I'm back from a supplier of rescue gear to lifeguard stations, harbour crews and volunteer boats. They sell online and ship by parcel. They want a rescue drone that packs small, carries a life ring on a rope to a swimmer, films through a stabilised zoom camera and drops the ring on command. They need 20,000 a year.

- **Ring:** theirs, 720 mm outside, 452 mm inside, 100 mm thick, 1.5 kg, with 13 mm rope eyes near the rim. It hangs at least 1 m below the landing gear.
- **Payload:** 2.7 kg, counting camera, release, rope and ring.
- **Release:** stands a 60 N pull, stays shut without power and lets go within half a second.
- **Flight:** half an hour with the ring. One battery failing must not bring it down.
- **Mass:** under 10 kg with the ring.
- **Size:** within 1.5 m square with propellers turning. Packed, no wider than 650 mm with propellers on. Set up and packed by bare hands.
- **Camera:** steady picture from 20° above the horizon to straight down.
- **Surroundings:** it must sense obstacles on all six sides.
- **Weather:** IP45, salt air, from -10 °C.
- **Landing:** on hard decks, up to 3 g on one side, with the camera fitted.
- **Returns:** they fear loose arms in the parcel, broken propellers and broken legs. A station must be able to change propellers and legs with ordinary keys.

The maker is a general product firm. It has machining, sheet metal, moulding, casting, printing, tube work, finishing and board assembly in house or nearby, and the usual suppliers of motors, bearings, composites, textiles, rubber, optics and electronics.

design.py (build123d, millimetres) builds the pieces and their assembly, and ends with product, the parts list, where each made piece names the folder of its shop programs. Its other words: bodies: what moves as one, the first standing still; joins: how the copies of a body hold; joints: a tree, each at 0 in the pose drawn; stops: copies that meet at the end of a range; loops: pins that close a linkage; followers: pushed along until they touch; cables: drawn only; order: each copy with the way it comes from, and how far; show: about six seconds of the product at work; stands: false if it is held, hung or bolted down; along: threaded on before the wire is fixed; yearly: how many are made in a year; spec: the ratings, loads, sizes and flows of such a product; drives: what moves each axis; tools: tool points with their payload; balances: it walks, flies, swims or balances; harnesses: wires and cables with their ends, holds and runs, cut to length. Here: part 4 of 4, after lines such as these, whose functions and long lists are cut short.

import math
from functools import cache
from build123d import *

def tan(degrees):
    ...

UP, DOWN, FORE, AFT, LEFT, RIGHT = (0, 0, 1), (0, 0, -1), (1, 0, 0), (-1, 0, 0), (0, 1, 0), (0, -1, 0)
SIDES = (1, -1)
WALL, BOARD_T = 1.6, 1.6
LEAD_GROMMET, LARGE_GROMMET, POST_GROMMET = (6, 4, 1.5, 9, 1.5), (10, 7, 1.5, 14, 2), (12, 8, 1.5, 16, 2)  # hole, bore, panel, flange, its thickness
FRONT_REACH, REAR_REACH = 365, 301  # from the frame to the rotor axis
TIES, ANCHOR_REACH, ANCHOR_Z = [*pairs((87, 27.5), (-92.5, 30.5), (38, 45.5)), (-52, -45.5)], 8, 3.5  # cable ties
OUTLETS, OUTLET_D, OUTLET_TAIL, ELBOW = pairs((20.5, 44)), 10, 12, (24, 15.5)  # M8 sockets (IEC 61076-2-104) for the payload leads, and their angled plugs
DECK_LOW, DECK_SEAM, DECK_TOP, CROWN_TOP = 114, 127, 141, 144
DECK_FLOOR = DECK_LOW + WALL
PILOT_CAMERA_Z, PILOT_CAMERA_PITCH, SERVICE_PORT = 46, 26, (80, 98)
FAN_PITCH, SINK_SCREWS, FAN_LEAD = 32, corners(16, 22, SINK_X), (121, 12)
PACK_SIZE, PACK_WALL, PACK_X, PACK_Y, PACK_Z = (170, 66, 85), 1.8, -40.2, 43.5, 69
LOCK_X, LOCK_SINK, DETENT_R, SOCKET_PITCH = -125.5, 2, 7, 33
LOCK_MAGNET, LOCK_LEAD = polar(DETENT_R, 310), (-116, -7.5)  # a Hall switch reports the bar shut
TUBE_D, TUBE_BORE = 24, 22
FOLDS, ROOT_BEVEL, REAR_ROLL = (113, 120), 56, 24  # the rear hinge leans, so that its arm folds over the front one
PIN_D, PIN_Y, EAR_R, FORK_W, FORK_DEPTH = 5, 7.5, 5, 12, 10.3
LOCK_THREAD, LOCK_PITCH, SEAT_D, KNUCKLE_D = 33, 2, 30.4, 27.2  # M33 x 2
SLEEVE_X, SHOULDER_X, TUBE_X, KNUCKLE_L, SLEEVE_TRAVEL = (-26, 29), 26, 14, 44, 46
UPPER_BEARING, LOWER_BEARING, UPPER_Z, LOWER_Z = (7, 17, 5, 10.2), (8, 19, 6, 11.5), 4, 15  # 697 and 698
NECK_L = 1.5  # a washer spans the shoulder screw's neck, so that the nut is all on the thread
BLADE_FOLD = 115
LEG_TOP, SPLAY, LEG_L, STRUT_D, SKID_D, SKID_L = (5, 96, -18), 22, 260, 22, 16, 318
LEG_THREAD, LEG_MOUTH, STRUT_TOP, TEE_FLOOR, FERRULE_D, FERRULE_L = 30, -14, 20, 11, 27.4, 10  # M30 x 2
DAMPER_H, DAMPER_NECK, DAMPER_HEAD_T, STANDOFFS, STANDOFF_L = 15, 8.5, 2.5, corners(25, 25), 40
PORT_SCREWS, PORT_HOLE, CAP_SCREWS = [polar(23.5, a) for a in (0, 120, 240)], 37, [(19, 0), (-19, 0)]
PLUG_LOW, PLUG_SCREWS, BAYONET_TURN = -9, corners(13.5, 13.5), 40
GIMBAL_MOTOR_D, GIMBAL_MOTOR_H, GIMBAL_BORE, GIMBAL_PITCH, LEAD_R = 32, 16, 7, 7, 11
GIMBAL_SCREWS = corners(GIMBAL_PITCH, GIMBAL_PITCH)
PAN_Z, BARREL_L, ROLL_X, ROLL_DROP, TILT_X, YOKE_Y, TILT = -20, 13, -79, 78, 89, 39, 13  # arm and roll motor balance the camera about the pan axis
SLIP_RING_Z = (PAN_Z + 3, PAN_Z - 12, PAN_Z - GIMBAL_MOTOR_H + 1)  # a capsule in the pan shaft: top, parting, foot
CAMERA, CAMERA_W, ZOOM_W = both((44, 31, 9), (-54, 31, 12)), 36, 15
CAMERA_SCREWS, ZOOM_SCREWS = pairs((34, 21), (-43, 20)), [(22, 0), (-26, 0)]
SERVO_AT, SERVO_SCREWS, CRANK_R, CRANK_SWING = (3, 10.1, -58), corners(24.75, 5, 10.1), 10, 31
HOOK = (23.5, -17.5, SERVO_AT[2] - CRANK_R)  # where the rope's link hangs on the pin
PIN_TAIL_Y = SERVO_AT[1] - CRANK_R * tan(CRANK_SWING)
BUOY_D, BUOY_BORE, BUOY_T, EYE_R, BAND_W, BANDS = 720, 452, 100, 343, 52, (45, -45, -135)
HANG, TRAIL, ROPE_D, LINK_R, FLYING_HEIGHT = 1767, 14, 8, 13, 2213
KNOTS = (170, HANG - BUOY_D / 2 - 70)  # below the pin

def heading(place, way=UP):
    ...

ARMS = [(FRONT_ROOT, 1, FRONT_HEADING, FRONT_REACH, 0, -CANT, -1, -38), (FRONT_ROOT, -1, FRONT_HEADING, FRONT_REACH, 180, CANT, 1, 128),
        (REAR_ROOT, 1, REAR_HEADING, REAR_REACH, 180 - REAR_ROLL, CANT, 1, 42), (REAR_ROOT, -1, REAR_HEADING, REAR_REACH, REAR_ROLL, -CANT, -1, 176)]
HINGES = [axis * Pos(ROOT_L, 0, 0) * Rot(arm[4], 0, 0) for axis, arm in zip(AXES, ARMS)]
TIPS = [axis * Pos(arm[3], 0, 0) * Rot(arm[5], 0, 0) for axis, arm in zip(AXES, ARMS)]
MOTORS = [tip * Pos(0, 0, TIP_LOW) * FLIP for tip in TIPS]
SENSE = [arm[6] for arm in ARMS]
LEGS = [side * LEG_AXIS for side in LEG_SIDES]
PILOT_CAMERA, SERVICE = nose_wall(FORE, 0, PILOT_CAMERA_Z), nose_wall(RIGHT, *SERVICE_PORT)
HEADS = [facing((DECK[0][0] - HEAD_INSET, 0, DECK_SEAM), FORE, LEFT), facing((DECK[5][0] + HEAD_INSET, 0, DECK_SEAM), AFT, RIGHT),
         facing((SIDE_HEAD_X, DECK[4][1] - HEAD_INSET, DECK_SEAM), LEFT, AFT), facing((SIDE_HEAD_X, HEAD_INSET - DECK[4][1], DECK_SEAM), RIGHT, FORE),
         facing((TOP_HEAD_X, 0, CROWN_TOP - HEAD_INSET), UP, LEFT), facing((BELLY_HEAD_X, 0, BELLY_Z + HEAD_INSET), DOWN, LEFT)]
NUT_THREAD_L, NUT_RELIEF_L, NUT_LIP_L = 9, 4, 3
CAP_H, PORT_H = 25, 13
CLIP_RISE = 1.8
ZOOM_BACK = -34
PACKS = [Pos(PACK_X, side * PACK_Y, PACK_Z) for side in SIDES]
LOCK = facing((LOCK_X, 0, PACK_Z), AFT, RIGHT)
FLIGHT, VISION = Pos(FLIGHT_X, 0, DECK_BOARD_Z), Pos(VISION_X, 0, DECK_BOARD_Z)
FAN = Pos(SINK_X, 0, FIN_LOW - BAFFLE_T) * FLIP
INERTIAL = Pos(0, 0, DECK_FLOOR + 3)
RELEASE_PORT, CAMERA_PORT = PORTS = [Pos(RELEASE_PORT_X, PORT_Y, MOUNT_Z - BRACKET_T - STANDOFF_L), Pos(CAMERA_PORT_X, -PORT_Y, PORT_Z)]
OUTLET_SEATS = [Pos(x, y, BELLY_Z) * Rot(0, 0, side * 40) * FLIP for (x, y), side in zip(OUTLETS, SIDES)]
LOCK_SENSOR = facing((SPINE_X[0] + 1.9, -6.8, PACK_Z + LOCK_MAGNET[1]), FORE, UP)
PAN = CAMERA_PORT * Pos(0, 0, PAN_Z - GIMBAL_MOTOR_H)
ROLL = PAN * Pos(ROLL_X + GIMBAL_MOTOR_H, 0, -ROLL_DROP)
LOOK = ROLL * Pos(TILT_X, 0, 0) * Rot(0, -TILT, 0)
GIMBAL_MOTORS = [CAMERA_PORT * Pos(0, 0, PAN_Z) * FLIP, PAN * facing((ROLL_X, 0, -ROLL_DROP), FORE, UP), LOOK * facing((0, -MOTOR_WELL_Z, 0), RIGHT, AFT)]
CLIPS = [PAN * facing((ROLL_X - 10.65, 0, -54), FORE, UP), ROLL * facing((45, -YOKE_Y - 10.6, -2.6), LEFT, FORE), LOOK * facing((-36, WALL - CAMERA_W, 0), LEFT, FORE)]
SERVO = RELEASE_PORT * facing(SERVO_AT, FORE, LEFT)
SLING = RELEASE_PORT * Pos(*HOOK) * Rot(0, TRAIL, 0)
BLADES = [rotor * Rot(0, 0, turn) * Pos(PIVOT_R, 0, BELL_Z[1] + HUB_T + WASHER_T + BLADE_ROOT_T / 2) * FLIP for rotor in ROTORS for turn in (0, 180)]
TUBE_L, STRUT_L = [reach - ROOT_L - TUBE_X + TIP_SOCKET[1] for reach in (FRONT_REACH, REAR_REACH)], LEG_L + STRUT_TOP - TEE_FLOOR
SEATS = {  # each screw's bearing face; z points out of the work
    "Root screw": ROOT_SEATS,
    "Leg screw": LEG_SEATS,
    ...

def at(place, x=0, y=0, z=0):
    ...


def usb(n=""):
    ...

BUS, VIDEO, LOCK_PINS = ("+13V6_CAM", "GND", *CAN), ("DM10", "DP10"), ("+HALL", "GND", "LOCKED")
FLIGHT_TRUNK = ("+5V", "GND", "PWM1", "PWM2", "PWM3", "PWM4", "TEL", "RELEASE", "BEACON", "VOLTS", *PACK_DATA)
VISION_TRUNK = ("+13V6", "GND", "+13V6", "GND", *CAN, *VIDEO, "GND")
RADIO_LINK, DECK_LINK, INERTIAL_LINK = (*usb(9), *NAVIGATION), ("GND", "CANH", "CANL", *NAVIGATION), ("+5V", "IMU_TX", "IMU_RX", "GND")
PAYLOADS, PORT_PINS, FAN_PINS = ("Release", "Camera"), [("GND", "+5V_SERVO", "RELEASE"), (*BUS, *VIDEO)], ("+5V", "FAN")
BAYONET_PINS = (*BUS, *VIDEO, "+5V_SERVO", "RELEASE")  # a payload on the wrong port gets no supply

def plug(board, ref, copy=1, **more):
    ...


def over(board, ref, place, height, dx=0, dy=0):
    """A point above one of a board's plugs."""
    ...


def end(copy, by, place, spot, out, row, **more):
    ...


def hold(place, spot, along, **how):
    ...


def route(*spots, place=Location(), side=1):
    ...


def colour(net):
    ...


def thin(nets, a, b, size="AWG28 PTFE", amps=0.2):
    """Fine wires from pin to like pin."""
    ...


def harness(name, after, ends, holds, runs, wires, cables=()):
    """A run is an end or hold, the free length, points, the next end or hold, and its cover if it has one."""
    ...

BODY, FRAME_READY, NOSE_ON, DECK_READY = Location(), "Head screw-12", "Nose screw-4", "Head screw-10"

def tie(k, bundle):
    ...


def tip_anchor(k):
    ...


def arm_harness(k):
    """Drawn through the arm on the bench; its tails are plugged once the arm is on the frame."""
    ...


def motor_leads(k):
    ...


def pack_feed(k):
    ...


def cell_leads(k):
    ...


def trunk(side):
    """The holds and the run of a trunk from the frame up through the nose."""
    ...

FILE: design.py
def flight_trunk():
    holds, riser = trunk(1)
    holds["deck"] = hold(BODY, (20, 42, DECK_FLOOR + 2.2), FORE, by="tape", on="Deck tray-1", after=DECK_READY)
    runs = [["power", 69, *route((-17, 41, 1), (5, 46, 3)), "post"], riser, ["wall", 105, *route((72, 54, 108), (60, 51, 121), (42, 45, 119)), "deck", "braid"],
            ["deck", 85, *route((-15, 41, 124), (-38, 30, 135), (-46, 22, 133)), "flight"]]
    return harness("Flight trunk", NOSE_ON, {"power": plug("Power board", "J13"), "flight": plug("Flight controller", "J1", after=DECK_READY)}, holds, runs, thin(FLIGHT_TRUNK, "power", "flight", amps=0.4))


def head_plug(k):
    return end(f"Stereo head-{k + 1}", "lead", HEADS[k], (0, 0, -10), DOWN, FORE, pitch=1)


def camera_wires(k, a, b):
    return thin(usb(k + 1), a, b, "AWG30 PTFE")


def vision_trunk():
    holds, riser = trunk(-1)
    holds |= {"tail": tie(6, 3.7), "deck": hold(BODY, (81, -52, 118), UP)}
    ends = {"power": plug("Power board", "J14"), "radio": plug("Radio board", "J7"), "head": head_plug(5), **{ref: plug("Vision board", ref, after=DECK_READY) for ref in ("J6", "J9", "J10")}}
    runs = [["power", 69, *route((-17, -41, 1), (5, -46, 3)), "post"], ["tail", 96, *route((-32, -47, -3), (5, -48, -2)), "post", "braid"], riser,
            ["radio", 65, *route((-72, -14, 3), (-75, -34, 6), (-70, -45, 3)), "tail", "twisted"], ["head", 75, *route((-67, -6, -6), (-75, -30, -8), (-70, -45, -3)), "tail", "twisted"],
            ["wall", 60, *route((91, -57, 92), (86, -52, 108)), "deck", "braid"],
            *(["deck", length, over("Vision board", ref, VISION, 12.5, dy=-6), ref, "twisted"] for ref, length in (("J6", 40), ("J9", 40), ("J10", 34)))]
    wires = thin(VISION_TRUNK, "power", "J10", amps=0.7) + thin(RADIO_LINK, "radio", "J9", amps=0.6) + camera_wires(5, "head", "J6")
    return harness("Vision trunk", NOSE_ON, ends, holds, runs, wires)


def deck_leads():
    """Short twisted leads to the vision board and the flight controller."""
    def lead(name, far, near, wires, *way):
        holds = {key: hold(BODY, (-66, side * 31, DECK_FLOOR + 0.95), FORE, by="tape", on="Deck tray-1") for key, side in zip(("left", "right"), SIDES) if key in way}
        if "tray" in way:
            holds["tray"] = hold(BODY, (*FAN_LEAD, DECK_LOW + WALL / 2), UP, by="Grommet-3")
        run = ["a", *(at(BODY, *item) if isinstance(item, tuple) else item for item in way), "b", "twisted"]
        return harness(name, DECK_READY, {"a": far, "b": near}, holds, [run], wires)

    paths = [[30, (120, 0, 129), (111, 0, 134)], [82, (-116, 4, 124), (-100, 24, 119), (-85, 31, 117), "left", 114, (-25, 30, 120), (5, 20, 132), (28, 13, 135)],
             [105, (-46, 40, 127), (-10, 31, 130), (28, 25, 134)], [105, (-46, -40, 127), (-10, -31, 130), (28, -25, 134)],
             [66, (-103, -6, 121), (-97, -24, 118), (-85, -31, 117), "right", 122, (-25, -29, 120), (-3, -17, 134), (14, -3, 135), (28, 1, 135)]]
    found = [lead(f"Head {k + 1}", head_plug(k), plug("Vision board", f"J{k + 1}"), camera_wires(k, "a", "b"), *path) for k, path in enumerate(paths)]
    return found + [
        lead("Pilot camera", end("Pilot camera-1", "lead", PILOT_CAMERA, (0, 0, -WALL - 14), DOWN, FORE, pitch=1), plug("Vision board", "J7"), camera_wires(6, "a", "b"),
             150, (105, 10, 50), (90, 45, 70), (82, 49, 115), (73, 37, 134)),
        lead("Service port", end("Service port-1", "lead", SERVICE, (0, 0, -13), DOWN, FORE, pitch=1), plug("Vision board", "J8"), camera_wires(7, "a", "b"),
             70, (76, -47, 102), (68, -48, 115), (54, -37, 134)),
        lead("Fan", end("Fan frame-1", "lead", FAN, (20, -FAN_LEAD[1], 7), FORE, LEFT, pitch=1), plug("Vision board", "J12", fitted_in_place=True), thin(FAN_PINS, "a", "b"),
             35, (119, FAN_LEAD[1], 95), "tray", 95, (117, 17, 129), (90, 28, 133), (63, 31, 134)),
        lead("Deck link", plug("Flight controller", "J2"), plug("Vision board", "J11"), thin(DECK_LINK, "a", "b"), 95, (-36, -20, 135), (0, -18, 134), (27, -13, 135)),
        lead("Inertial link", end("Inertial module-1", "lead", INERTIAL, (-13, 4, 8), AFT, LEFT, pitch=1), plug("Flight controller", "J3"), thin(INERTIAL_LINK, "a", "b"),
             28, (-20, 5, 129), (-27, 8, 134))]


def lock_lead():
    ends = {"sensor": end("Lock sensor-1", "lead", LOCK_SENSOR, (3, 0, 1.5), FORE, LEFT, pitch=1), "flight": plug("Flight controller", "J4", fitted_in_place=True, after=DECK_READY)}
    holds = {"deck": hold(BODY, (*LOCK_LEAD, DECK_LOW + WALL / 2), UP, by="glue", on="Deck tray-1")}
    run = ["sensor", 50, *route((-117, -6.8, 85), (-116, -7, 100)), "deck", 50, *route((-112, -11, 123), (-98, -12, 126), (-87, -10, 133)), "flight", "twisted"]
    return harness("Lock sensor", "@tray", ends, holds, [run], thin(LOCK_PINS, "sensor", "flight", "AWG30 PTFE", 0.02))


def port_leads(k):
    """From the power board to a socket in the belly, and from its plug to the bayonet."""
    n, side, name, seat, port, nets = k + 1, SIDES[k], PAYLOADS[k], OUTLET_SEATS[k], PORTS[k], PORT_PINS[k]
    (size, amps), elbow = (("AWG22 silicone", 2.5), ("AWG26 silicone", 0.7))[k], f"{name} lead plug-1"
    inner = {"power": plug("Power board", f"J{k + 15}"), "outlet": end(f"{name} outlet-1", "lead", seat, (0, 0, -OUTLET_TAIL), DOWN, FORE, pitch=1.7 - 0.4 * k)}
    loop = ["power", (130, 135)[k], *route((6, 38, -6), (-14, 42, -14), (-32, 44, -15), (-30, 50, -7), (-5, 47, -5), (18, 43, -4), side=side), "outlet"]
    outer = {"plug": end(f"{name} outlet-1", ("M8 4", "M8 8")[k], seat, (ELBOW[0], 0, ELBOW[1]), FORE, LEFT, drawn=elbow, after=elbow),
             "port": end(f"Port socket-{n}", "solder", port, (0, 0, PORT_H), UP, FORE, pitch=1.2)}
    cap = {"cap": hold(port, (0, 0, CAP_H - WALL / 2), DOWN, by=f"Grommet-{n}", after=f"Cap screw-{2 * n}")}
    run = ["plug", (94, 102)[k], *route((-50, -side * 2, 30), (-30, 0, 36), (-15, 0, 41.5), (-4.4, 0, 37), place=port), "cap", 9.2, "port"]
    cores = [[net, str(j), str(BAYONET_PINS.index(net) + 1), colour(net), amps if net[0] in "+G" else 0.02] for j, net in enumerate(nets, 1)]
    cable = {"kind": ("3x0.34 PUR cable", "6x0.14 PUR cable in twisted pairs")[k], "d": 4.1, "from": "plug", "to": "port", "cores": cores}
    return [harness(f"Outlet {n}", "Belly gasket-1", inner, {}, [loop], thin(nets, "power", "outlet", size, amps)),
            harness(f"Port {n}", f"Port screw-{3 * n}", outer, cap, [run], [], [cable])]


def plug_pins(k):
    return end(f"Port plug-{k + 1}", "solder", PORTS[k], (0, 0, PLUG_LOW + 10), DOWN, LEFT, pitch=1.2)


def servo_lead():
    """Soldered to the bayonet's plug before that is screwed on; the slack lies in the housing."""
    ends = {"plug": plug_pins(0), "servo": end("Servo case-1", "lead", SERVO, (-10.1, 0, -22), AFT, LEFT, pitch=1.7)}
    wires = [[net, f"plug.{BAYONET_PINS.index(net) + 1}", f"servo.{j}", f"AWG22 silicone {colour(net)}", 2.5 if j < 3 else 0.02] for j, net in enumerate(PORT_PINS[0], 1)]
    way = route((0, 0, -16), (5, 8, -30), (-2, 22, -38), (-16, 12, -38), (-19, -5, -44), (-19, -8, -53), place=RELEASE_PORT)
    return harness("Servo", "Servo screw-4", ends, {}, [["plug", 115, *way, "servo"]], wires)


def driver_pads(k, **more):
    return end(f"Gimbal stator-{k + 1}", "solder", GIMBAL_MOTORS[k], (LEAD_R, 0, 0), DOWN, LEFT, pitch=1, **more)


def gimbal_wires(*chain):
    """Supply and bus go from end to end; the video pair goes past the motors."""
    wires = [wire for a, b in zip(chain, chain[1:]) for wire in thin(BUS, a, b, "AWG30 silicone", 0.7)]
    return wires + thin(PORT_PINS[1], chain[0], chain[-1], "AWG32 silicone")[len(BUS):]


def gimbal_head():
    """Above the slip ring; the loop lets the bayonet's plug be soldered while it is off."""
    ends = {"plug": plug_pins(1), "pan": driver_pads(0), "ring": end("Slip ring case-1", "lead", CAMERA_PORT, (0, 0, SLIP_RING_Z[0]), UP, FORE, pitch=0.8)}
    holds = {"head": hold(CAMERA_PORT, (5, 9, PAN_Z + 8), LEFT)}
    runs = [["ring", 14, "head", "twisted"], ["pan", 15, "head"],
            ["head", 75, *route((-3, 15, -13), (-14, 6, -14), (-11, -9, -14), (0, -8, -11), (0, -1, -6), place=CAMERA_PORT), "plug", "twisted"]]
    return harness("Gimbal head", "Slip ring case-1", ends, holds, runs, gimbal_wires("plug", "pan", "ring"))


def gimbal_harness():
    """The slip ring's own leads, through the roll and tilt shafts; each driver is soldered while its shell lies open."""
    ends = {"ring": end("Slip ring rotor-1", "lead", CAMERA_PORT, (0, 0, SLIP_RING_Z[2]), DOWN, LEFT, pitch=0.8), "roll": driver_pads(1), "tilt": driver_pads(2, after="Wire clip-3"),
            "zoom": end("Zoom block-1", "JST SH 6", LOOK, (ZOOM_BACK, 0, 0), AFT, UP, fitted_in_place=True)}
    holds = {name: hold(CLIPS[k], (0, 0, CLIP_RISE), FORE, by=f"Wire clip-{k + 1}", after=step)
             for k, (name, step) in enumerate((("arm", "Wire clip-1"), ("yoke", "@camera"), ("back", "Wire clip-3")))}
    runs = [["ring", 120, *route((-7, 0, -7), (-33, 0, -8), (ROLL_X - 2, 0, -31), place=PAN), "arm", "twisted"], ["arm", 16, "roll"],
            ["arm", 130, *route((ROLL_X - 7, 0, 3 - ROLL_DROP), (ROLL_X, 0, -ROLL_DROP), place=PAN), *route((0, 0, 0), (7, -7, 0), (8, -26, 0), (27, -45, -1), place=ROLL), "yoke", "twisted"],
            ["yoke", 120, *route((TILT_X - 8, -YOKE_Y - 8, 0), (TILT_X, -YOKE_Y, 0), (TILT_X, -24, 0), place=ROLL), *route((-6, -17, 3), (-21, -20, 3), place=LOOK), "back", "twisted"],
            ["back", 35, *route((-23, -21, -3), (-16, -17.5, -1), place=LOOK), "tilt"], ["back", 95, *route((-48, -24, 4), (-48, 0, 12), (-46, 18, 2), (-47, 6, -2), place=LOOK), "zoom", "twisted"]]
    return harness("Gimbal", "Wire clip-1", ends, holds, runs, gimbal_wires("ring", "roll", "tilt", "zoom"))


def harnesses():
    found = [make(k) for k in range(4) for make in (motor_leads, arm_harness)]
    for k in range(2):
        found += [pack_feed(k), *port_leads(k), *cell_leads(k)]
    return found + [flight_trunk(), vision_trunk(), *deck_leads(), lock_lead(), servo_lead(), gimbal_head(), gimbal_harness()]


# ---------------------------------------------------------------- links, joints and order of assembly

CORNERS = ("front left", "front right", "rear left", "rear right")
BLADE_NAMES = [f"Blade {'CCW' if SENSE[k // 2] > 0 else 'CW'}-{2 * SENSE[:k // 2].count(SENSE[k // 2]) + k % 2 + 1}" for k in range(8)]


def some(name, count, batch=0):
    """The names of one batch of copies."""
    return [f"{name}-{batch * count + k + 1}" for k in range(count)]


def each(k, *names):
    return [f"{name}-{k + 1}" for name in names]


def tube(k):
    return f"{CORNERS[k].capitalize()} arm tube-1"


def knuckle(k):
    return f"{'Front' if k < 2 else 'Rear'} knuckle-{k % 2 + 1}"


def lens(k):
    return f"{'Front' if k < 2 else 'Rear'} lens-{k % 2 + 1}"


def pack_shells(k):
    return each(k, "Pack shell right", "Pack shell left")


def pod(k):
    return each(k, "Front tip cover", "Radio antenna") if k < 2 else each(k - 2, "Rear tip cover", "Pod base", "Satellite antenna", "Pod cap")


def bodies():
    links = {"frame": ["Centre frame-1"]}
    for k, corner in enumerate(CORNERS):
        links[f"{corner} arm"] = [knuckle(k), tube(k), lens(k), tip_anchor(k), *pod(k), *some("Motor screw", 4, k), *some("Controller screw", 2, k), *some("Tip screw", 2, k),
                                  *some("Cross pin", 2, k), *some("Controller pad", 2, k), *each(k, "Sleeve seal", "Sleeve stop", "Motor seat", "Speed controller", "Light pipe", "Lead seal", "Tip gasket", "Motor base", "Stator",
                                        "Upper bearing outer ring", "Lower bearing outer ring", "Tip anchor screw")]
        links[f"{corner} sleeve"] = each(k, "Lock sleeve")
        links[f"{corner} rotor"] = [*each(k, "Motor bell", "Magnet ring", "Motor shaft", "Preload washer", "Shaft washer", "Shaft screw", "Upper bearing inner ring", "Lower bearing inner ring"),
                                    *(name for piece in ("Hub plate", "Hub spacer", "Hub screw", "Blade screw", "Neck washer", "Blade nut", "Blade washer", "Blade shim", "Blade wave washer") for name in some(piece, 2, k))]
        links.update({f"{corner} blade {n + 1}": [BLADE_NAMES[2 * k + n]] for n in range(2)})
    for k, side in enumerate(("left", "right")):
        links[f"{side} pack"] = pack_shells(k) + each(k, "Cell stack", "Pack monitor", "Pack connector")
    return links | {
        "lock": ["Lock bar-1", "Lock magnet-1"], "detent ball": ["Plunger ball-1"], "fan": ["Fan rotor-1"],
        "pan arm": ["Pan arm right-1", "Pan arm left-1", "Gimbal rotor-1", "Slip ring rotor-1", "Gimbal stator-2", "Wire clip-1", *some("Pan arm screw", 8)],
        "yoke": ["Yoke upper-1", "Yoke lower-1", "Gimbal rotor-2", "Gimbal rotor-3", "Idler pin-1", "Idler bearing inner ring-1", "Wire clip-2",
                 *some("Yoke screw", 6), *some("Yoke tab screw", 2), *some("Yoke shell screw", 3)],
        "camera": ["Camera shell right-1", "Camera shell left-1", "Gimbal stator-3", "Zoom block-1", "Camera window-1", "Idler bearing outer ring-1", "Wire clip-3",
                   *some("Stator screw", 4, 1), *some("Camera screw", 4), *some("Zoom screw", 2)],
        "crank": ["Servo arm-1"], "release pin": ["Release pin-1"], "load": ["Rope link-1", *some("Knot", 2), "Life ring-1", *some("Reflective band", 3)]}


def joins():
    found = []
    for k in range(4):
        found += [[tube(k), name, "glue"] for name in (knuckle(k), *each(k, "Motor seat", "Sleeve stop"))] + [[lens(k), f"Motor seat-{k + 1}", "glue"]]
        found += [[*each(k, a, b), "glue"] for a, b in (("Stator", "Motor base"), ("Magnet ring", "Motor bell"), ("Light pipe", "Speed controller"))]
        found += [[pin, tube(k), "glue"] for pin in some("Cross pin", 2, k)] + [[name, f"Motor seat-{k + 1}", "glue"] for name in some("Controller pad", 2, k)]
        found += [[*each(k, a, b), "press"] for a, b in (("Hinge pin", "Hinge root"), ("Motor shaft", "Motor bell"), ("Upper bearing outer ring", "Motor base"),
                  ("Lower bearing outer ring", "Motor base"), ("Lower bearing inner ring", "Motor shaft"), ("Lead seal", "Motor seat"))]
    for k in range(2):
        found += [[*each(k, a, b), "glue"] for a, b in (("Radio antenna", "Front tip cover"), ("Pod base", "Rear tip cover"), ("Satellite antenna", "Pod base"), ("Pod cap", "Pod base"),
                  ("Ferrule", "Strut"), ("Strut", "Skid tee"), ("Skid", "Skid tee"), ("Skid pin", "Skid"))]
        found += [[pin, f"Strut-{k + 1}", "glue"] for pin in some("Cross pin", 2, 4 + k)]
        found += [[f"Socket gasket-{k + 1}", "Nose shell-1", "glue"], [f"Pin bush-{k + 1}", "Release housing-1", "press"]]
        found += [[foot, f"Skid-{k + 1}", "press"] for foot in some("Skid foot", 2, k)]
        found += [[f"Pack connector-{k + 1}", shell, "glue"] for shell in pack_shells(k)] + [[f"Pack socket-{k + 1}", "Nose shell-1", "glue"]]
        found.append([*pack_shells(k), "weld"])  # ultrasonic; the energy director is not drawn
        found += [[f"Cell stack-{k + 1}", pack_shells(k)[0], "glue"], [*each(k, "Pack connector", "Pack monitor"), "solder"]]
    found += [[insert, "Centre frame-1", "press"] for insert in some("Mount insert", 3)]  # the inserts are knurled and set hot
    found += [[*each(k, "Head gasket", "Stereo head"), "glue"] for k in range(len(HEADS))]
    found += [[*each(0, a, b), how] for a, b, how in (
        ("Lock insert", "Bay spine", "press"), ("Plunger body", "Bay spine", "glue"), ("Top beacon lens", "Top cover", "glue"), ("Power button", "Top cover", "glue"),
        ("Belly beacon lens", "Belly shell", "glue"), ("Air duct", "Nose shell", "glue"), ("Pilot camera", "Nose shell", "glue"), ("Heat sink", "Deck tray", "glue"),
        ("Vision processor", "Vision board", "solder"), ("Processor pad", "Heat sink", "glue"), ("Gel mount", "Deck tray", "glue"), ("Inertial module", "Gel mount", "glue"),
        ("Service port", "Nose shell", "glue"), ("Camera window", "Zoom block", "glue"), ("Idler bearing outer ring", "Camera shell left", "glue"),
        ("Idler bearing inner ring", "Idler pin", "press"), ("Idler pin", "Yoke lower", "glue"), ("Camera window", "Camera shell left", "glue"),
        ("Camera window", "Camera shell right", "glue"), ("Camera shell left", "Camera shell right", "glue"), ("Slip ring case", "Pan housing", "glue"),
        ("Slip ring rotor", "Gimbal rotor", "glue"), ("Lock magnet", "Lock bar", "glue"), ("Lock sensor", "Bay spine", "glue"))]
    found += [[clip, wall, "glue"] for clip, wall in zip(some("Wire clip", 3), ("Pan arm left-1", "Yoke lower-1", "Camera shell right-1"))]
    found += [[damper, plate, "snap"] for damper in some("Damper", 4) for plate in ("Mount bracket-1", "Camera plate-1")]
    return found + [[*each(k, "Catch strap", "Damper"), "tie"] for k in range(4)]


def joint(name, kind, on, moves, place, spot=(0, 0, 0), way=UP, **more):
    return {"name": name, "type": kind, "on": on, "moves": moves, "at": at(place, *spot), "axis": heading(place, way), **more}


UNSCREW = 360 * NUT_THREAD_L / LOCK_PITCH
PIN_TRAVEL = 2 * CRANK_R * tan(CRANK_SWING)


def blades_stowed(k):
    """Both blades laid together and turned back along the arm, clear of the leg and of the other arm; they stand out beside the folded arms"""
    return {f"{CORNERS[k]} rotor": 90 - ARMS[k][7] - SENSE[k] * (12 if k < 2 else 30), f"{CORNERS[k]} blade 1": 84, f"{CORNERS[k]} blade 2": -84}


def joints():
    found = []
    for k, corner in enumerate(CORNERS):
        arm, rotor, lock = f"{corner} arm", f"{corner} rotor", f"{corner} lock"
        stowed = {f"{lock}.turn": UNSCREW, f"{lock}.slide": SLEEVE_TRAVEL} | blades_stowed(k) | blades_stowed((k + 2) % 4)
        found += [joint(f"{corner} fold", "hinge", "frame", arm, HINGES[k], (0, PIN_Y, 0), range=[0, FOLDS[k // 2]], after=stowed, holds_by=[f"Hinge shim-{2 * k + 1}", knuckle(k)]),
                  # The sleeve runs on its thread for 9 mm and then slides free
                  joint(lock, "turn-slide", arm, f"{corner} sleeve", HINGES[k], way=FORE, range={"turn": [0, UNSCREW], "slide": [0, SLEEVE_TRAVEL]}, holds_by=each(k, "Lock sleeve", "Hinge root")),
                  joint(rotor, "hinge", arm, rotor, MOTORS[k], (0, 0, LOWER_Z), DOWN)]
        found += [joint(f"{corner} blade {n + 1}", "hinge", rotor, f"{corner} blade {n + 1}", BLADES[2 * k + n], range=[-BLADE_FOLD, BLADE_FOLD],
                        holds_by=[f"Blade shim-{2 * k + n + 1}", BLADE_NAMES[2 * k + n]]) for n in range(2)]
    found += [joint(f"{side} pack", "slide", "frame", f"{side} pack", pack, way=AFT, range=[0, PACK_SIZE[0] + 20], comes_out=True, after={"battery lock": 90},
                    holds_by=["Lock bar-1", shell]) for side, pack, shell in zip(("left", "right"), PACKS, ("Pack shell right-1", "Pack shell left-2"))]
    return found + [
        joint("battery lock", "hinge", "frame", "lock", LOCK, range=[0, 90], holds_by=["Plunger ball-1", "Lock bar-1"]),
        joint("detent", "slide", "frame", "detent ball", LOCK, (0, -DETENT_R, 0), DOWN, range=[0, 0.8]),
        joint("fan", "hinge", "frame", "fan", FAN),
        joint("pan", "hinge", "frame", "pan arm", PAN, range=[-320, 320]),
        joint("gimbal roll", "hinge", "pan arm", "yoke", ROLL, way=FORE, range=[-90, 60]),
        joint("tilt", "hinge", "yoke", "camera", LOOK, way=RIGHT, range=[-120 - TILT, 30 - TILT]),
        joint("release", "hinge", "frame", "crank", SERVO, range=[0, 2 * CRANK_SWING]),
        joint("release pin", "slide", "frame", "release pin", RELEASE_PORT, HOOK, LEFT, range=[0, PIN_TRAVEL]),
        joint("sling", "turn-slide", "frame", "load", RELEASE_PORT, HOOK, DOWN, about=list(LEFT), range={"turn": [-60, 30], "slide": [0, 400]}, comes_out=True,
              after={"release": 2 * CRANK_SWING}, holds_by="load")]


def stops():
    found = [{"joint": "battery lock", "at": angle, "between": ["Lock bar-1", "Bay spine-1"]} for angle in (0, 90)]
    for k, corner in enumerate(CORNERS):
        found += [{"joint": f"{corner} fold", "at": angle, "between": [knuckle(k), f"Hinge root-{k + 1}"]} for angle in (0, FOLDS[k // 2])]
    return found


def put(names, way=None, travel=40, place=Location(), **more):
    step = {"put": [names] if isinstance(names, str) else names, **more}
    return step | {"from": heading(place, way), "travel": travel} if way else step


def drive(name, count=None, batch=0, travel=60):
    """Steps that drive one batch of screws, one step for each direction."""
    ways = {}
    for copy in some(name, count or len(SEATS[name]), batch):
        ways.setdefault(tuple(heading(SEATS[name][int(copy.rpartition("-")[2]) - 1])), []).append(copy)
    return [put(names, way, travel) for way, names in ways.items()]


def group(name, *steps):
    return {"group": name, "steps": list(steps)}


def bearing(name, k=0):
    return each(k, f"{name} bearing outer ring", f"{name} bearing inner ring")


def arm_steps(k):
    """The root goes on the frame first; the arm is built, wired and run on the bench, and then pinned to it."""
    n, motor, tip, hinge, pins = k + 1, MOTORS[k], TIPS[k], HINGES[k], some("Cross pin", 2, k)
    unlocked = {f"Lock sleeve-{n}": heading(hinge, (SLEEVE_TRAVEL, 0, 0))}
    return [
        put(f"Hinge root-{n}", FORE, 30, hinge), put(f"Nut ring-{n}", path=[heading(hinge, (-2, 0, 0)), [0, 0, -45]]), *drive("Root screw", 4, k, 100),
        group(f"bell {n}", put(f"Motor bell-{n}"), put(f"Motor shaft-{n}", UP, 40, motor), put(f"Magnet ring-{n}", DOWN, 30, motor)),
        group(f"motor {n}", put(f"Motor base-{n}"), put(bearing("Lower", k), UP, 20, motor), put(f"Stator-{n}", UP, 25, motor),
              put(f"@bell {n}", UP, 30, motor),  # a tube anvil backs the lower inner ring through the empty upper seat
              put(bearing("Upper", k), DOWN, 20, motor),  # pressed by its outer ring, with the base held by its rim; the inner ring slides on the shaft
              put(f"Preload washer-{n}", DOWN, 10, motor), put(f"Shaft washer-{n}", DOWN, 10, motor), *drive("Shaft screw", 1, k)),
        group(f"arm {n}", put(knuckle(k)), put(f"Sleeve seal-{n}", FORE, 30, hinge), put(tube(k), FORE, 40, hinge), put(pins[0], UP, 35, hinge),
              put(f"Lock sleeve-{n}", FORE, FRONT_REACH, hinge), put(f"Sleeve stop-{n}", FORE, FRONT_REACH, hinge),
              put(f"Motor seat-{n}", FORE, 40, tip), put(pins[1], UP, 35, tip), put(lens(k), FORE, 10, tip), put(f"@motor {n}", DOWN, 20, tip), *drive("Motor screw", 4, k),
              put(f"Lead seal-{n}", UP, 10, tip), put(tip_anchor(k), UP, 30, tip), *drive("Tip anchor screw", 1, k),
              put(some("Controller pad", 2, k), UP, 50, tip), put(f"Speed controller-{n}", UP, 50, tip), put(f"Light pipe-{n}", UP, 50, tip), *drive("Controller screw", 2, k),
              put(some("Hinge shim", 2, k), AFT, 35, hinge), put(f"Fold spring-{n}", AFT, 35, hinge)),  # grease holds them on the tongue
        put(f"@arm {n}", FORE, 40, hinge), put(f"Hinge pin-{n}", UP, 35, hinge, aside=unlocked)]


def tip_steps(k):
    first, *rest = pod(k)
    return [group(f"pod {k + 1}", put(first), *(put(name, DOWN if k < 2 else UP, 80, TIPS[k]) for name in rest)),
            put(f"Tip gasket-{k + 1}", UP, 20, TIPS[k]), put(f"@pod {k + 1}", UP, 45, TIPS[k]), *drive("Tip screw", 2, k)]


def propeller_steps(k):
    """A propeller is stacked on its two pivots on the bench, and goes on the bell whole."""
    plates = some("Hub plate", 2, k)
    layers = (some("Blade washer", 2, k) + some("Hub spacer", 2, k), BLADE_NAMES[2 * k:2 * k + 2], some("Blade shim", 2, k), some("Blade wave washer", 2, k), plates[1],
              some("Neck washer", 2, k), some("Blade nut", 2, k))
    return [group(f"propeller {k + 1}", put(plates[0]), *drive("Blade screw", 2, k), *(put(layer, UP, 30, MOTORS[k]) for layer in layers)),
            put(f"@propeller {k + 1}", UP, 30, MOTORS[k]), *drive("Hub screw", 2, k)]


def leg_steps(k):
    n, leg, feet, pins = k + 1, LEGS[k], some("Skid foot", 2, k), some("Cross pin", 2, 4 + k)
    return [group(f"skid {n}", put(f"Skid-{n}"), put(f"Skid tee-{n}", FORE, 200, leg), put(f"Skid pin-{n}", LEFT, 30, leg), put(feet[0], FORE, 30, leg), put(feet[1], AFT, 30, leg)),
            group(f"leg {n}", put(f"Strut-{n}"), put(f"Ferrule-{n}", UP, 60, leg), put(pins[0], LEFT, 35, leg), put(f"Collar ring-{n}", DOWN, LEG_L, leg)),
            put(f"@leg {n}", DOWN, 50, leg), put(f"Leg collar-{n}", DOWN, LEG_L + 10, leg), put(f"@skid {n}", DOWN, 50, leg), put(pins[1], LEFT, 35, leg)]


def pack_steps(k):
    n, shells = k + 1, pack_shells(k)
    return [group(f"monitor {n}", put(f"Pack monitor-{n}"), put(f"Pack connector-{n}", FORE, 15)),
            group(f"pack {n}", put(shells[0]), put(f"Cell stack-{n}", LEFT, 70), put(f"@monitor {n}", LEFT, 70), put(shells[1], LEFT, 45)), put(f"@pack {n}", AFT, 200)]


def port_group(k):
    return group(f"port {k + 1}", put(f"{PAYLOADS[k]} plate-1"), put(f"Port socket-{k + 1}", UP), *drive("Port screw", 3, k), put(f"Port cap-{k + 1}", UP), put(f"Grommet-{k + 1}", UP), *drive("Cap screw", 2, k))


def twist_in(name, port):
    return put(name, DOWN, 30, turn={"at": at(port), "axis": list(UP), "angle": BAYONET_TURN})

def order():
    four = range(4)
    return [
        put("Centre frame-1"), put(some("Mount insert", 3), DOWN),
        *(group(f"head {k + 1}", put(f"Stereo head-{k + 1}"), put(f"Head gasket-{k + 1}", UP, 10, head)) for k, head in enumerate(HEADS)),
        *(step for k in four for step in arm_steps(k)),
        put("Leg socket-1", LEFT), put("Leg socket-2", RIGHT), put(some("Leg plate", 2), DOWN), *drive("Leg screw"),
        group("spine", put("Bay spine-1"), put("Lock insert-1", AFT), put(["Plunger body-1", "Plunger ball-1"], AFT), put("Lock sensor-1", RIGHT)), put("@spine", UP), *drive("Spine screw", 3),
        put(["Power board-1", "Radio board-1"], DOWN, 60), *drive("Frame board screw"),
        put(some("Tie anchor", len(TIES)), DOWN), *drive("Anchor screw"), put("@head 6", DOWN), *drive("Head screw", 2, 5),
        group("nose", put("Nose shell-1"), put(some("Pack socket", 2), path=[[15, 0, 0], [0, 0, 70]]), *drive("Socket screw"), put(some("Socket gasket", 2), AFT),
              put("Pilot camera-1", path=[[-10, 0, 0.7], [0, 0, 90]]), *drive("Pilot camera screw"), put("Service port-1", UP, 20, SERVICE), put("Air duct-1", UP)),
        put("@nose", UP, 100), *drive("Nose screw", 4),
        group("tray", put("Deck tray-1"), put("Grommet-3", UP), put("Heat sink-1", DOWN), *drive("Sink screw"), put("Air baffle-1", DOWN),
              put(["Fan frame-1", "Fan rotor-1"], DOWN), *drive("Fan screw")),
        put("@tray", UP, 45), *drive("Spine screw", 3, 1), *drive("Nose screw", 4, 1),
        put(["Processor pad-1", "Gel mount-1"], UP), put("Inertial module-1", UP),
        group("vision", put("Vision board-1"), put("Vision processor-1", DOWN)), put("@vision", UP), put("Flight controller-1", UP), *drive("Deck board screw"),
        *(put(f"@head {k + 1}", UP) for k in range(5)), *drive("Head screw", 10),
        *(step for k in four for step in tip_steps(k)),
        group("cover", put("Top cover-1"), put(["Top beacon lens-1", "Power button-1"], UP)), put("@cover", UP), *drive("Cover screw"),
        put("Leg tie-1", DOWN), *drive("Leg tie screw"),
        group("belly", put("Belly shell-1"), put(["Belly beacon lens-1", *some("Post grommet", 3), "Release outlet-1", "Camera outlet-1"], DOWN), put(some("Outlet nut", 2), UP)),
        put("Belly gasket-1", DOWN), put("@belly", DOWN), *drive("Belly screw"),
        port_group(0), group("bracket", put("Mount bracket-1"), put(some("Damper", 4), DOWN), put(some("Standoff", 4), DOWN), *drive("Standoff screw", 4, 1), put("@port 1", DOWN), *drive("Standoff screw", 4)),
        put("@bracket", DOWN), *drive("Mount screw"),
        port_group(1), put("@port 2", DOWN), put(some("Catch strap", 4), in_place="tied"), put(["Release lead plug-1", "Camera lead plug-1"], path=[[0, 0, -7], [-30, 0, 0]]),
        group("release", put("Release housing-1"), put("Pin bush-1", RIGHT), put("Pin bush-2", RIGHT), put("Large grommet-1", UP), put("Rope link-1", DOWN),
              put("Release pin-1", path=[[0, 24.4, 0], [-60, 0, 0]]), put(["Servo case-1", "Servo arm-1"], AFT, 60), *drive("Servo screw"),
              put("Port plug-1", UP), *drive("Plug screw", 4), put("Lid gasket-1", AFT), put("Release lid-1", AFT), *drive("Lid screw")),
        twist_in("@release", RELEASE_PORT),
        group("pan", put("Pan housing-1"), put(each(0, "Gimbal stator", "Gimbal rotor"), DOWN), *drive("Stator screw", 4), put(["Slip ring case-1", "Slip ring rotor-1"], UP),
              put("Port plug-2", UP), *drive("Plug screw", 4, 1), put("Pan arm left-1", LEFT), *drive("Pan arm screw", 2, 1), put(each(1, "Gimbal stator", "Gimbal rotor"), FORE),
              *drive("Pan arm screw", 2, 3), put("Wire clip-1", RIGHT), put("Pan arm right-1", RIGHT), *drive("Pan arm screw", 2), *drive("Pan arm screw", 2, 2),
              put("Yoke lower-1", FORE), *drive("Yoke screw", 2), *drive("Yoke tab screw"), put("Wire clip-2", UP)),
        group("idler", put(bearing("Idler")), put("Idler pin-1", LEFT)),  # pressed flush, with the inner ring on a flat anvil
        group("zoom", put("Camera shell left-1"), put("@idler", LEFT), put("Zoom block-1", RIGHT), *drive("Zoom screw"), put("Camera window-1", FORE, 20, LOOK)),
        group("camera", put("Camera shell right-1"), put(each(2, "Gimbal stator", "Gimbal rotor"), RIGHT), *drive("Stator screw", 4, 1), put("Wire clip-3", LEFT),
              put("@zoom", LEFT, 45), *drive("Camera screw")),
        group("gimbal", put("@pan"), put("@camera", path=[[0, 0, 6], [110, 0, 0]]), *drive("Yoke screw", 2, 1), put("Yoke upper-1", path=[[0, 0, 28], [30, 0, 14], [120, 0, 0]]),
              *drive("Yoke shell screw"), *drive("Yoke screw", 2, 2)),
        twist_in("@gimbal", CAMERA_PORT),
        *leg_steps(0), *leg_steps(1), *(step for k in four for step in propeller_steps(k)),
        *pack_steps(0), *pack_steps(1), group("lock", put("Lock bar-1"), put("Lock magnet-1", FORE)), put("@lock", AFT), *drive("Lock screw"),
        put(["Life ring-1", *some("Reflective band", 3)], RIGHT, 100), put(some("Knot", 2), in_place="tied")]


def rope():
    """One line, with a knotted loop through the link and another through the ring's eye."""
    link, eye = 2 * LINK_R - 6 - ROPE_D / 2, HANG - EYE_R - 2
    way = [(3, KNOTS[0], UP), (9, link + 14, UP), (0, link, RIGHT), (-9, link + 14, DOWN), (0, KNOTS[0], DOWN), (0, KNOTS[1], DOWN),
           (-19, eye - 18, DOWN), (0, eye, LEFT), (19, eye - 18, UP), (3, KNOTS[1], UP)]
    return {"d": ROPE_D, "finish": ROPE, "through": [["load", at(SLING, 0, y, -drop), heading(SLING, run)] for y, drop, run in way]}


def flying(seconds, turns, **moves):
    return {"move": {f"{corner} rotor": 360 * turns * sense for corner, sense in zip(CORNERS, SENSE)} | moves, "seconds": seconds, "steady": True}


def made(name, material, finish, **more):
    return {name: {"folder": name.lower().replace(" ", "_"), "material": material, "finish": finish, **more}}


def bought(what, material, finish, grams, **more):
    return {"bought": what, "material": material, "finish": finish, "grams": grams, **more}


def threads(d, pitch, points, z0, z1, male=False):
    return [{"male": male, "d": d, "pitch": pitch, "from": [x, y, z0], "to": [x, y, z1]} for x, y in points]


def carbon_tube(d, length):
    return bought(f"carbon fibre tube {d} x {d - 2} with an insulating glass outer ply, {length} long, cross-drilled", "carbon fibre", "#1d1e20 plastic", round(math.pi * (d - 1) * length * 0.00155))


NYLON = "PA6-GF30"  # glass-filled nylon
CASTING, SHELL = "aluminium A380", "PC-ABS"
GREY, DARK, BLACK, PAINT = "#45474b plastic", "#303134 plastic", "#1e1f21 plastic", "#303134 paint"
MOTOR_KIT = "frameless outrunner motor kit 6009, 24N28P, 140 KV, 12S, 800 W, with a thin resin coat on the windings"
GIMBAL_MOTOR = "hollow-shaft gimbal motor 32 x 16 with bearings, magnetic encoder and CAN driver, 13.6 V, 0.04 N m, 0.09 N m peak"
BAYONET, SLIP_RING = "sealed payload bayonet connector 54 mm with latch, 8 contacts, 4 A", "capsule slip ring 6.8 mm with leads, 6 circuits of 1.5 A, one pair for USB 2.0"
UPPER_BEARING_UNIT = "stainless deep groove ball bearing 697, 7 x 17 x 5, with rubber seals"
LOWER_BEARING_UNIT = "stainless deep groove ball bearing 698, 8 x 19 x 6, with rubber seals"
SERVO_UNIT = "hobby servo standard 60 g, digital, 180 deg, 2 N m, with slotted aluminium arm"
LIFE_RING, ROPE = "life ring 720 mm, HDPE skin on polyurethane foam, with reflective tape, 1.5 kg", "#b8935a plastic"
FAN_UNIT, PLUNGER = "axial fan 40 x 40 x 10 with brushless motor and potted coils, 5 V 1 W, 11 m3/h", "ball plunger 4 x 5, smooth body, stainless, 3 to 7 N"
FASTENERS = {  # every machine screw and shoulder screw goes in with medium threadlocker, which is not listed as a join
    "ISO4762 M3x14": ("Root screw", "Leg screw"), "ISO7380 M4x10": ("Mount screw",), "ISO7380 M3x8": ("Motor screw", "Sink screw", "Standoff screw", "Servo screw"), "ISO7380 M3x6": ("Shaft screw", "Leg tie screw"),
    "ISO7380 M3x16": ("Hub screw", "Fan screw"), "ISO7380 M2.5x6": ("Controller screw", "Socket screw", "Lid screw"), "ISO7380 M2.5x8": ("Port screw", "Plug screw"),
    "ISO7380 M2.5x10": ("Tip screw",), "ISO10511 M3": ("Blade nut",), "ISO7045 M2x5": ("Stator screw", "Zoom screw", "Tip anchor screw"), "ISO7045 M2x6": ("Pilot camera screw", "Cap screw", "Yoke tab screw"),
    "ISO7045 M2x16": ("Pan arm screw", "Yoke screw"), "TAPPING 2.9x9.5": ("Spine screw",), "TAPPING 2.2x9.5": ("Head screw",),
    "TAPPING 2.2x6.5": ("Nose screw", "Anchor screw", "Frame board screw", "Deck board screw", "Cover screw", "Belly screw", "Yoke shell screw", "Camera screw")}
ORIGIN = [(0, 0)]

product = {
    "name": "Rescue quadcopter with life ring",
    "yearly": 20000,
    "pieces": {
        **made("Centre frame", NYLON, GREY), **made("Belly shell", NYLON, DARK), **made("Nose shell", SHELL, GREY), **made("Deck tray", SHELL, DARK),
        **made("Top cover", SHELL, GREY), **made("Bay spine", NYLON, DARK), **made("Lock bar", NYLON, GREY),
        **made("Pack shell right", "PC V0", "#2a2a2a plastic"), **made("Pack shell left", "PC V0", "#2a2a2a plastic"),
        **made("Socket gasket", "foam", "black rubber"), **made("Lid gasket", "foam", "black rubber"),
        **made("Belly gasket", "foam", "black rubber"), **made("Tip gasket", "foam", "black rubber"), **made("Head gasket", "foam", "black rubber"),
        **made("Power button", "rubber EPDM", "black rubber"), **made("Lead seal", "rubber EPDM", "black rubber"), **made("Air duct", SHELL, BLACK), **made("Air baffle", "PC", BLACK),
        **made("Nut ring", CASTING, "aluminium"), **made("Leg tie", "aluminium 6061-T6", "black anodised aluminium"),
        **made("Leg plate", "aluminium 6063-T6", "black anodised aluminium"), **made("Top beacon lens", "PC", "clear"), **made("Belly beacon lens", "PC", "clear"),
        **made("Front lens", "PC", "#e8363c plastic", folder="arm_lens"), **made("Rear lens", "PC", "white plastic", folder="arm_lens"),
        **made("Power board", "FR4", "green plastic"), **made("Radio board", "FR4", "green plastic"), **made("Flight controller", "FR4", "green plastic"),
        **made("Vision board", "FR4", "green plastic"), **made("Pack monitor", "FR4", "green plastic"), **made("Speed controller", "FR4", "green plastic"),
        **made("Heat sink", "aluminium 6063-T6", "black anodised aluminium"),
        **made("Hinge root", CASTING, PAINT, threads=[{"male": True, "d": LOCK_THREAD, "pitch": LOCK_PITCH, "from": [-14, 0, 0], "to": [-27, 0, 0]}]),
        **made("Front knuckle", CASTING, PAINT), **made("Rear knuckle", CASTING, PAINT),
        **made("Lock sleeve", NYLON, DARK, threads=threads(LOCK_THREAD, LOCK_PITCH, ORIGIN, 0, NUT_THREAD_L)),
        **made("Motor seat", CASTING, PAINT), **made("Front tip cover", "PC", DARK), **made("Rear tip cover", "PC", DARK), **made("Pod base", "PC", DARK), **made("Pod cap", "PC", DARK),
        **made("Motor base", CASTING, "black paint"), **made("Motor bell", CASTING, "black paint"), **made("Motor shaft", "stainless steel 420", "stainless steel"),
        **made("Hub plate", "aluminium 6061-T6", "black anodised aluminium"), **made("Hub spacer", "aluminium 6061-T6", "black anodised aluminium"),
        **made("Blade CCW", NYLON, BLACK), **made("Blade CW", NYLON, BLACK),
        **made("Leg socket", CASTING, "#45474b paint", threads=threads(LEG_THREAD, LOCK_PITCH, ORIGIN, -11, 0, True)),
        **made("Leg collar", NYLON, DARK, threads=threads(LEG_THREAD, LOCK_PITCH, ORIGIN, 0, NUT_THREAD_L)),
        **made("Ferrule", NYLON, DARK), **made("Skid tee", NYLON, DARK), **made("Skid foot", "rubber EPDM", "black rubber"),
        **made("Mount bracket", "aluminium 5052-H32", "black anodised aluminium"),
        **made("Camera plate", "aluminium 6061-T6", "black anodised aluminium"), **made("Release plate", "aluminium 6061-T6", "black anodised aluminium"),
        **made("Port cap", SHELL, DARK), **made("Pan housing", CASTING, PAINT), **made("Pan arm right", NYLON, DARK), **made("Pan arm left", NYLON, DARK),
        **made("Yoke upper", NYLON, DARK), **made("Yoke lower", NYLON, DARK), **made("Camera shell right", SHELL, DARK), **made("Camera shell left", SHELL, DARK),
        **made("Release housing", CASTING, "black paint"), **made("Release lid", SHELL, BLACK), **made("Release pin", "stainless steel 304", "stainless steel"),
        **{f"{corner.capitalize()} arm tube": carbon_tube(TUBE_D, TUBE_L[k // 2]) for k, corner in enumerate(CORNERS)},
        "Strut": carbon_tube(STRUT_D, STRUT_L), "Skid": carbon_tube(SKID_D, SKID_L),
        "Stator": bought(MOTOR_KIT, "electrical steel and copper", "copper", 88), "Magnet ring": bought(MOTOR_KIT, "steel and NdFeB", "blackened steel", 46),
        "Upper bearing outer ring": bought(UPPER_BEARING_UNIT, "stainless steel", "stainless steel", 3.8), "Upper bearing inner ring": bought(UPPER_BEARING_UNIT, "stainless steel", "stainless steel", 1.4),
        "Lower bearing outer ring": bought(LOWER_BEARING_UNIT, "stainless steel", "stainless steel", 5.6), "Lower bearing inner ring": bought(LOWER_BEARING_UNIT, "stainless steel", "stainless steel", 1.7),
        "Idler bearing outer ring": {"bought": "BEARING 685"}, "Idler bearing inner ring": {"bought": "BEARING 685"},
        "Hinge pin": {"bought": "ISO2338 5x22"}, "Idler pin": {"bought": "ISO2338 5x18"},
        "Cross pin": {"bought": "ISO2338 3x26", "finish": "stainless steel"}, "Skid pin": {"bought": "ISO2338 3x20", "finish": "stainless steel"},
        "Mount insert": {"bought": "INSERT M4x8"}, "Lock insert": {"bought": "INSERT M4x8"}, "Lock magnet": {"bought": "MAGNET 3x2"},
        "Lock sensor": bought("potted Hall switch 6 x 4 x 3 with leads, 3.3 V, 10 mT", "epoxy", "black plastic", 0.2),
        "Sleeve stop": {"bought": "ORING 24x2.5"}, "Sleeve seal": {"bought": "ORING 27x1.5"}, "Collar ring": {"bought": "ORING 22x2"},
        "Shaft washer": bought("penny washer M3, 10 x 0.8, zinc steel", "steel", "zinc steel", 0.44),
        "Preload washer": bought("wave washer for bearing preload 7.1 x 10.2 x 0.6 at work, free height 1.1, 15 N", "spring steel", "blackened steel", 0.04),
        "Light pipe": bought("right-angle light pipe 3 mm, board mount", "PC", "clear", 0.25),
        "Catch strap": bought("cable tie 3.6 x 140, nylon, 180 N", "nylon", "black plastic", 0.6, flexible=True),
        "Hinge shim": bought("bronze friction washer 5.1 x 10 x 0.5", "phosphor bronze", "bronze", 0.26),
        "Fold spring": bought("disc spring DIN 2093 A, 10 x 5.2 x 0.5, 325 N, free height 0.75", "spring steel", "blackened steel", 0.22),
        "Pin bush": bought("wrapped composite bush 4 x 5.5 x 10", "bronze and PTFE", "bronze", 0.8),
        "Standoff": bought("hexagon standoff M3 x 40, female-female, 5.5 across flats, brass", "brass", "blackened steel", 8.16,
                           threads=threads(3, 0.5, ORIGIN, 0, 8) + threads(3, 0.5, ORIGIN, STANDOFF_L, STANDOFF_L - 8)),
        **{f"{name} outlet": bought(f"circular connector M8 A, {pins} pins, panel, front mount, with leads", "brass and PA", "nickel", 6,
                                    threads=threads(OUTLET_D, 0.75, ORIGIN, -1, -OUTLET_TAIL, True) + threads(8, 1, ORIGIN, 3, -4)) for name, pins in zip(PAYLOADS, (4, 8))},
        **{f"{name} lead plug": bought(f"circular cable plug M8 A, {pins} pins, angled", "PUR and brass", "black plastic", 7,
                                       threads=threads(8, 1, ORIGIN, 3, -3.5, True)) for name, pins in zip(PAYLOADS, (4, 8))},
        "Outlet nut": bought("panel nut M10 x 0.75, 12 across flats", "brass", "nickel", 1, threads=threads(OUTLET_D, 0.75, ORIGIN, 0, 2.5)),
        "Slip ring case": bought(SLIP_RING, "PBT and gold", "black plastic", 1), "Slip ring rotor": bought(SLIP_RING, "PBT and gold", "black plastic", 0.4),
        "Blade washer": bought("ptfe washer M4, 4.3 x 9 x 0.8", "ptfe", "white plastic", 0.09),
        "Blade shim": bought("stainless shim 4.1 x 8 x 0.2", "stainless steel", "stainless steel", 0.06),
        "Blade wave washer": bought("light wave washer 4.2 x 8 x 0.5 at work, free height 1.3, 50 N/mm, 40 N", "stainless spring steel", "stainless steel", 0.04),
        "Blade screw": bought("shoulder screw 4 x 10, M3, 12.9", "alloy steel 12.9", "blackened steel", 2.1, threads=threads(3, 0.5, ORIGIN, -NECK_L, -7, True)),
        "Neck washer": bought("hardened spacer washer 3.1 x 7 x 1.5", "steel", "blackened steel", 0.36),
        "Lock screw": bought("shoulder screw 5 x 6, M4, 12.9", "alloy steel 12.9", "blackened steel", 3.4, threads=threads(4, 0.7, ORIGIN, -2, -8, True)),
        "Plunger body": bought(PLUNGER, "stainless steel", "stainless steel", 0.2), "Plunger ball": bought(PLUNGER, "stainless steel", "stainless steel", 0.1),
        "Cell stack": bought("lithium polymer cell stack 12S1P, 46.2 V, 5935 mAh, 274 Wh, with 20 W heater film, its thermal cut-out, thermistor and leads", "lithium polymer", "aluminium", 1195),
        "Pack connector": bought("polarised battery blade receptacle, 5 contacts, 60 V 40 A, board mount", "PBT and copper", "black plastic", 7),
        "Pack socket": bought("polarised battery blade header, 5 floating contacts, 60 V 40 A, panel mount, with potted leads", "PBT and copper", "black plastic", 12,
                              threads=threads(2.5, 0.45, [(side * SOCKET_PITCH / 2, 0) for side in SIDES], -WALL, -WALL - 6)),
        "Vision processor": bought("vision processor, system in package with 2 GB DRAM, 8 GB flash and its own core supplies, BGA 17 x 17, 6 W", "epoxy", "black plastic", 1.5),
        "Processor pad": bought("thermal pad 18 x 18 x 1.2, self-adhesive", "silicone", "grey rubber", 1.1),
        "Controller pad": bought("thermal pad 12.6 x 6 x 1.2, 6 W/m K, self-adhesive", "silicone", "grey rubber", 0.3),
        "Fan frame": bought(FAN_UNIT, "pbt, glass-filled", "black plastic", 9.9), "Fan rotor": bought(FAN_UNIT, "pbt, glass-filled", "dark grey plastic", 6.8),
        "Gel mount": bought("self-adhesive damping gel pad 24 x 24 x 3", "gel", "blue rubber", 1.8),
        "Inertial module": bought("inertial module with two IMUs, two barometers and two compasses, 5 V, UART", "aluminium", "aluminium", 18),
        "Stereo head": bought("stereo camera module with infrared ranger, 56 mm base, USB, 5 V 1 W", "PC and glass", "#0c0d12 plastic", 14),
        "Pilot camera": bought("FPV camera module 145 deg, USB, 5 V 1 W", "PC and glass", "#0c0d12 plastic", 11,
                               threads=threads(2, 0.4, [(side * PILOT_CAMERA_PITCH / 2, 0) for side in SIDES], -WALL, -WALL - 6)),
        "Service port": bought("USB-C panel socket 13 mm with rubber cap and leads", "PBT", "#d8d8d4 plastic", 4),
        "Radio antenna": bought("sleeve dipole antenna 2.4 and 5.8 GHz with coaxial lead", "brass", "brass", 4),
        "Satellite antenna": bought("GNSS helix antenna with 2.4 and 5.8 GHz element, two coaxial solder feeds", "FR4 and copper", "copper", 16),
        "Tie anchor": bought("cable tie anchor mount, screw-on, 12 x 7", "nylon", "white plastic", 0.1),
        "Wire clip": bought("self-adhesive wire clip for 2 to 2.5 mm, base 5 x 5", "nylon", "black plastic", 0.04),
        **{name: bought(f"rubber grommet for a {d} mm hole, {d} x {bore}, {panel} mm panel", "rubber", "black rubber", grams, flexible=True)
           for name, (d, bore, panel, *_), grams in (("Grommet", LEAD_GROMMET, 0.23), ("Large grommet", LARGE_GROMMET, 0.68), ("Post grommet", POST_GROMMET, 0.9))},
        "Damper": bought("gimbal damper ball 17 x 15, hollow silicone, 2.5 N/mm", "silicone rubber", "#8d8f92 plastic", 2, flexible=True),  # the camera hangs at 20 Hz, the rotors turn at 50
        "Port socket": bought(BAYONET, "PA6 and aluminium", "black plastic", 26, threads=threads(2.5, 0.45, PORT_SCREWS, 0, 7) + threads(2, 0.4, CAP_SCREWS, PORT_H, PORT_H - 5.5)),
        "Port plug": bought(BAYONET, "PA6 and aluminium", "black anodised aluminium", 22),
        "Gimbal stator": bought(GIMBAL_MOTOR, "aluminium and copper", "black anodised aluminium", 29, threads=threads(2, 0.4, GIMBAL_SCREWS, 0, 4)),
        "Gimbal rotor": bought(GIMBAL_MOTOR, "aluminium and NdFeB", "black anodised aluminium", 17, threads=threads(2, 0.4, GIMBAL_SCREWS, GIMBAL_MOTOR_H, GIMBAL_MOTOR_H - 3.6)),
        "Zoom block": bought("zoom camera block with IMU, CAN and video output, 13.6 V 5 W", "aluminium and glass", "black plastic", 190,
                             threads=[{"male": False, "d": 2, "pitch": 0.4, "from": [x, ZOOM_W, z], "to": [x, ZOOM_W - 4.5, z]} for x, z in ZOOM_SCREWS]),
        "Camera window": bought("coated glass window 28 x 1.5", "glass", "clear", 2.3),
        "Servo case": bought(SERVO_UNIT, "pa6, glass-filled", "black plastic", 58.8), "Servo arm": bought(SERVO_UNIT, "aluminium", "aluminium", 3.5),
        "Rope link": bought("welded round ring 4 x 22, stainless", "stainless steel", "stainless steel", 8),
        "Life ring": bought(LIFE_RING, "HDPE", "#f0481f plastic", 1485, prop=True), "Reflective band": bought(LIFE_RING, "PET", "#8b9094 plastic", 5, prop=True),
        "Knot": bought("floating rope 8 mm, tied in a barrel knot", "rope", ROPE, 6),  # part of the one rope
        **{name: {"bought": size, "finish": "blackened steel"} for size, names in FASTENERS.items() for name in names},
    },
    "bodies": bodies(),
    "joins": joins(),
    "joints": joints(),
    "stops": stops(),
    "loops": [{"between": ["crank", "release pin"], "type": "slot", "at": at(RELEASE_PORT, SERVO_AT[0] + 15, PIN_TAIL_Y, HOOK[2]), "axis": list(FORE),
               "along": heading(SERVO * Rot(0, 0, -CRANK_SWING), RIGHT)}],
    "followers": [{"joint": "detent", "between": ["Plunger ball-1", "Lock bar-1"], "toward": -1}],
    "drives": [
        *({"joint": f"{corner} rotor", "by": each(k, "Stator", "Magnet ring"), "rated": 0.7, "peak": 1.3, "speed": 4700 * 6} for k, corner in enumerate(CORNERS)),
        *({"joint": name, "by": each(k, "Gimbal stator", "Gimbal rotor"), "rated": 0.04, "peak": 0.09, "speed": 90} for k, name in enumerate(("pan", "gimbal roll"))),
        {"joint": "tilt", "by": ["Gimbal rotor-3", "Gimbal stator-3"], "rated": 0.04, "peak": 0.09, "speed": 90},
        {"joint": "release", "by": ["Servo case-1", "Servo arm-1"], "rated": 0.6, "peak": 1.6, "speed": 300},
        {"joint": "fan", "by": ["Fan frame-1", "Fan rotor-1"], "rated": 0.001, "peak": 0.002, "speed": 6000 * 6}],
    "tools": [{"on": "Release housing-1", "at": at(RELEASE_PORT, *HOOK), "payload_kg": 2.7}],  # the aircraft's whole payload: camera and release leave 1.9 kg of it for the rope
    "balances": True,  # in the air, by the flight controller and the four rotors
    "stands": False,
    # Rails: 46.2 V from two 12-cell packs, each with two 20 A fuses and a high-side switch on its monitor, through ideal diodes on the power board, 24 A loaded and 70 A peak, capped at 36 A on one pack;
    #   three converters there, each behind its own fuse: 5 V 1 A for the flight controller, 13.6 V 2 A for the vision board, 13.6 V 2 A for the payloads;
    #   5 V and 3.3 V, 3 A each, from the vision board for itself, the cameras and the radio.
    # Rotors: a speed controller in each arm tip, behind a 20 A fuse and the Arm harness, with the Motor leads to the stator; it limits its current, and reports it
    #   with speed and temperature when the flight controller polls TEL; no encoders or brakes.
    # Gimbal motors, their encoders and the zoom block: own drivers on the payload's 13.6 V behind 1 A, and CAN, through Outlet 2, Port 2, the bayonet and the slip ring; video by USB.
    # Release servo: its own 5 V 3 A converter and fuse and a flight controller pulse, through Outlet 1, Port 1, the bayonet and its lead.
    # Stereo heads, pilot camera, service port and fan: plugs of the vision board. Inertial module and lock sensor: plugs of the flight controller, which arms only with the lock shut.
    # Stop: the power button wakes both packs; held down on the ground, it has the flight controller put them to sleep over CAN; in flight a stick command stops the rotors.
    "cables": [rope()],
    "harnesses": harnesses(),
    "order": order(),
    "show": [
        flying(1.5, 3, pan=-170, tilt=-35, **{"gimbal roll": 15, "sling.turn": -18}), flying(1.5, 6, pan=150, tilt=-60, **{"gimbal roll": -15, "sling.turn": -11}),
        flying(1.5, 9, pan=0, tilt=-90 - TILT, **{"gimbal roll": 0, "sling.turn": -TRAIL}), flying(0.5, 10, release=2 * CRANK_SWING), flying(1, 12, **{"sling.slide": 400})],
    # For IP45, beads of sealant lie on the nose's and duct's rims, in the deck's lip, under the hinge roots, leg sockets, port caps and bayonet plugs, and in the leads' grommets; not drawn
    # 6300 g of aircraft; camera 560 g and release 230 g are estimates; the ring that it carries is not counted
    "spec": {"grams": 7090, "volts": 46.2, "watts": 1100, "ip": 45, "run_hours": 0.5, "hot": dict.fromkeys(some("Cell stack", 2), 50),
             "loads": [{"on": "Release pin-1", "newtons": 60, "way": list(DOWN), "at": at(RELEASE_PORT, *HOOK)},
                       *({"on": f"Motor base-{k + 1}", "newtons": 45, "way": heading(TIPS[k]), "at": at(MOTORS[k])} for k in (0, 3))]},
}
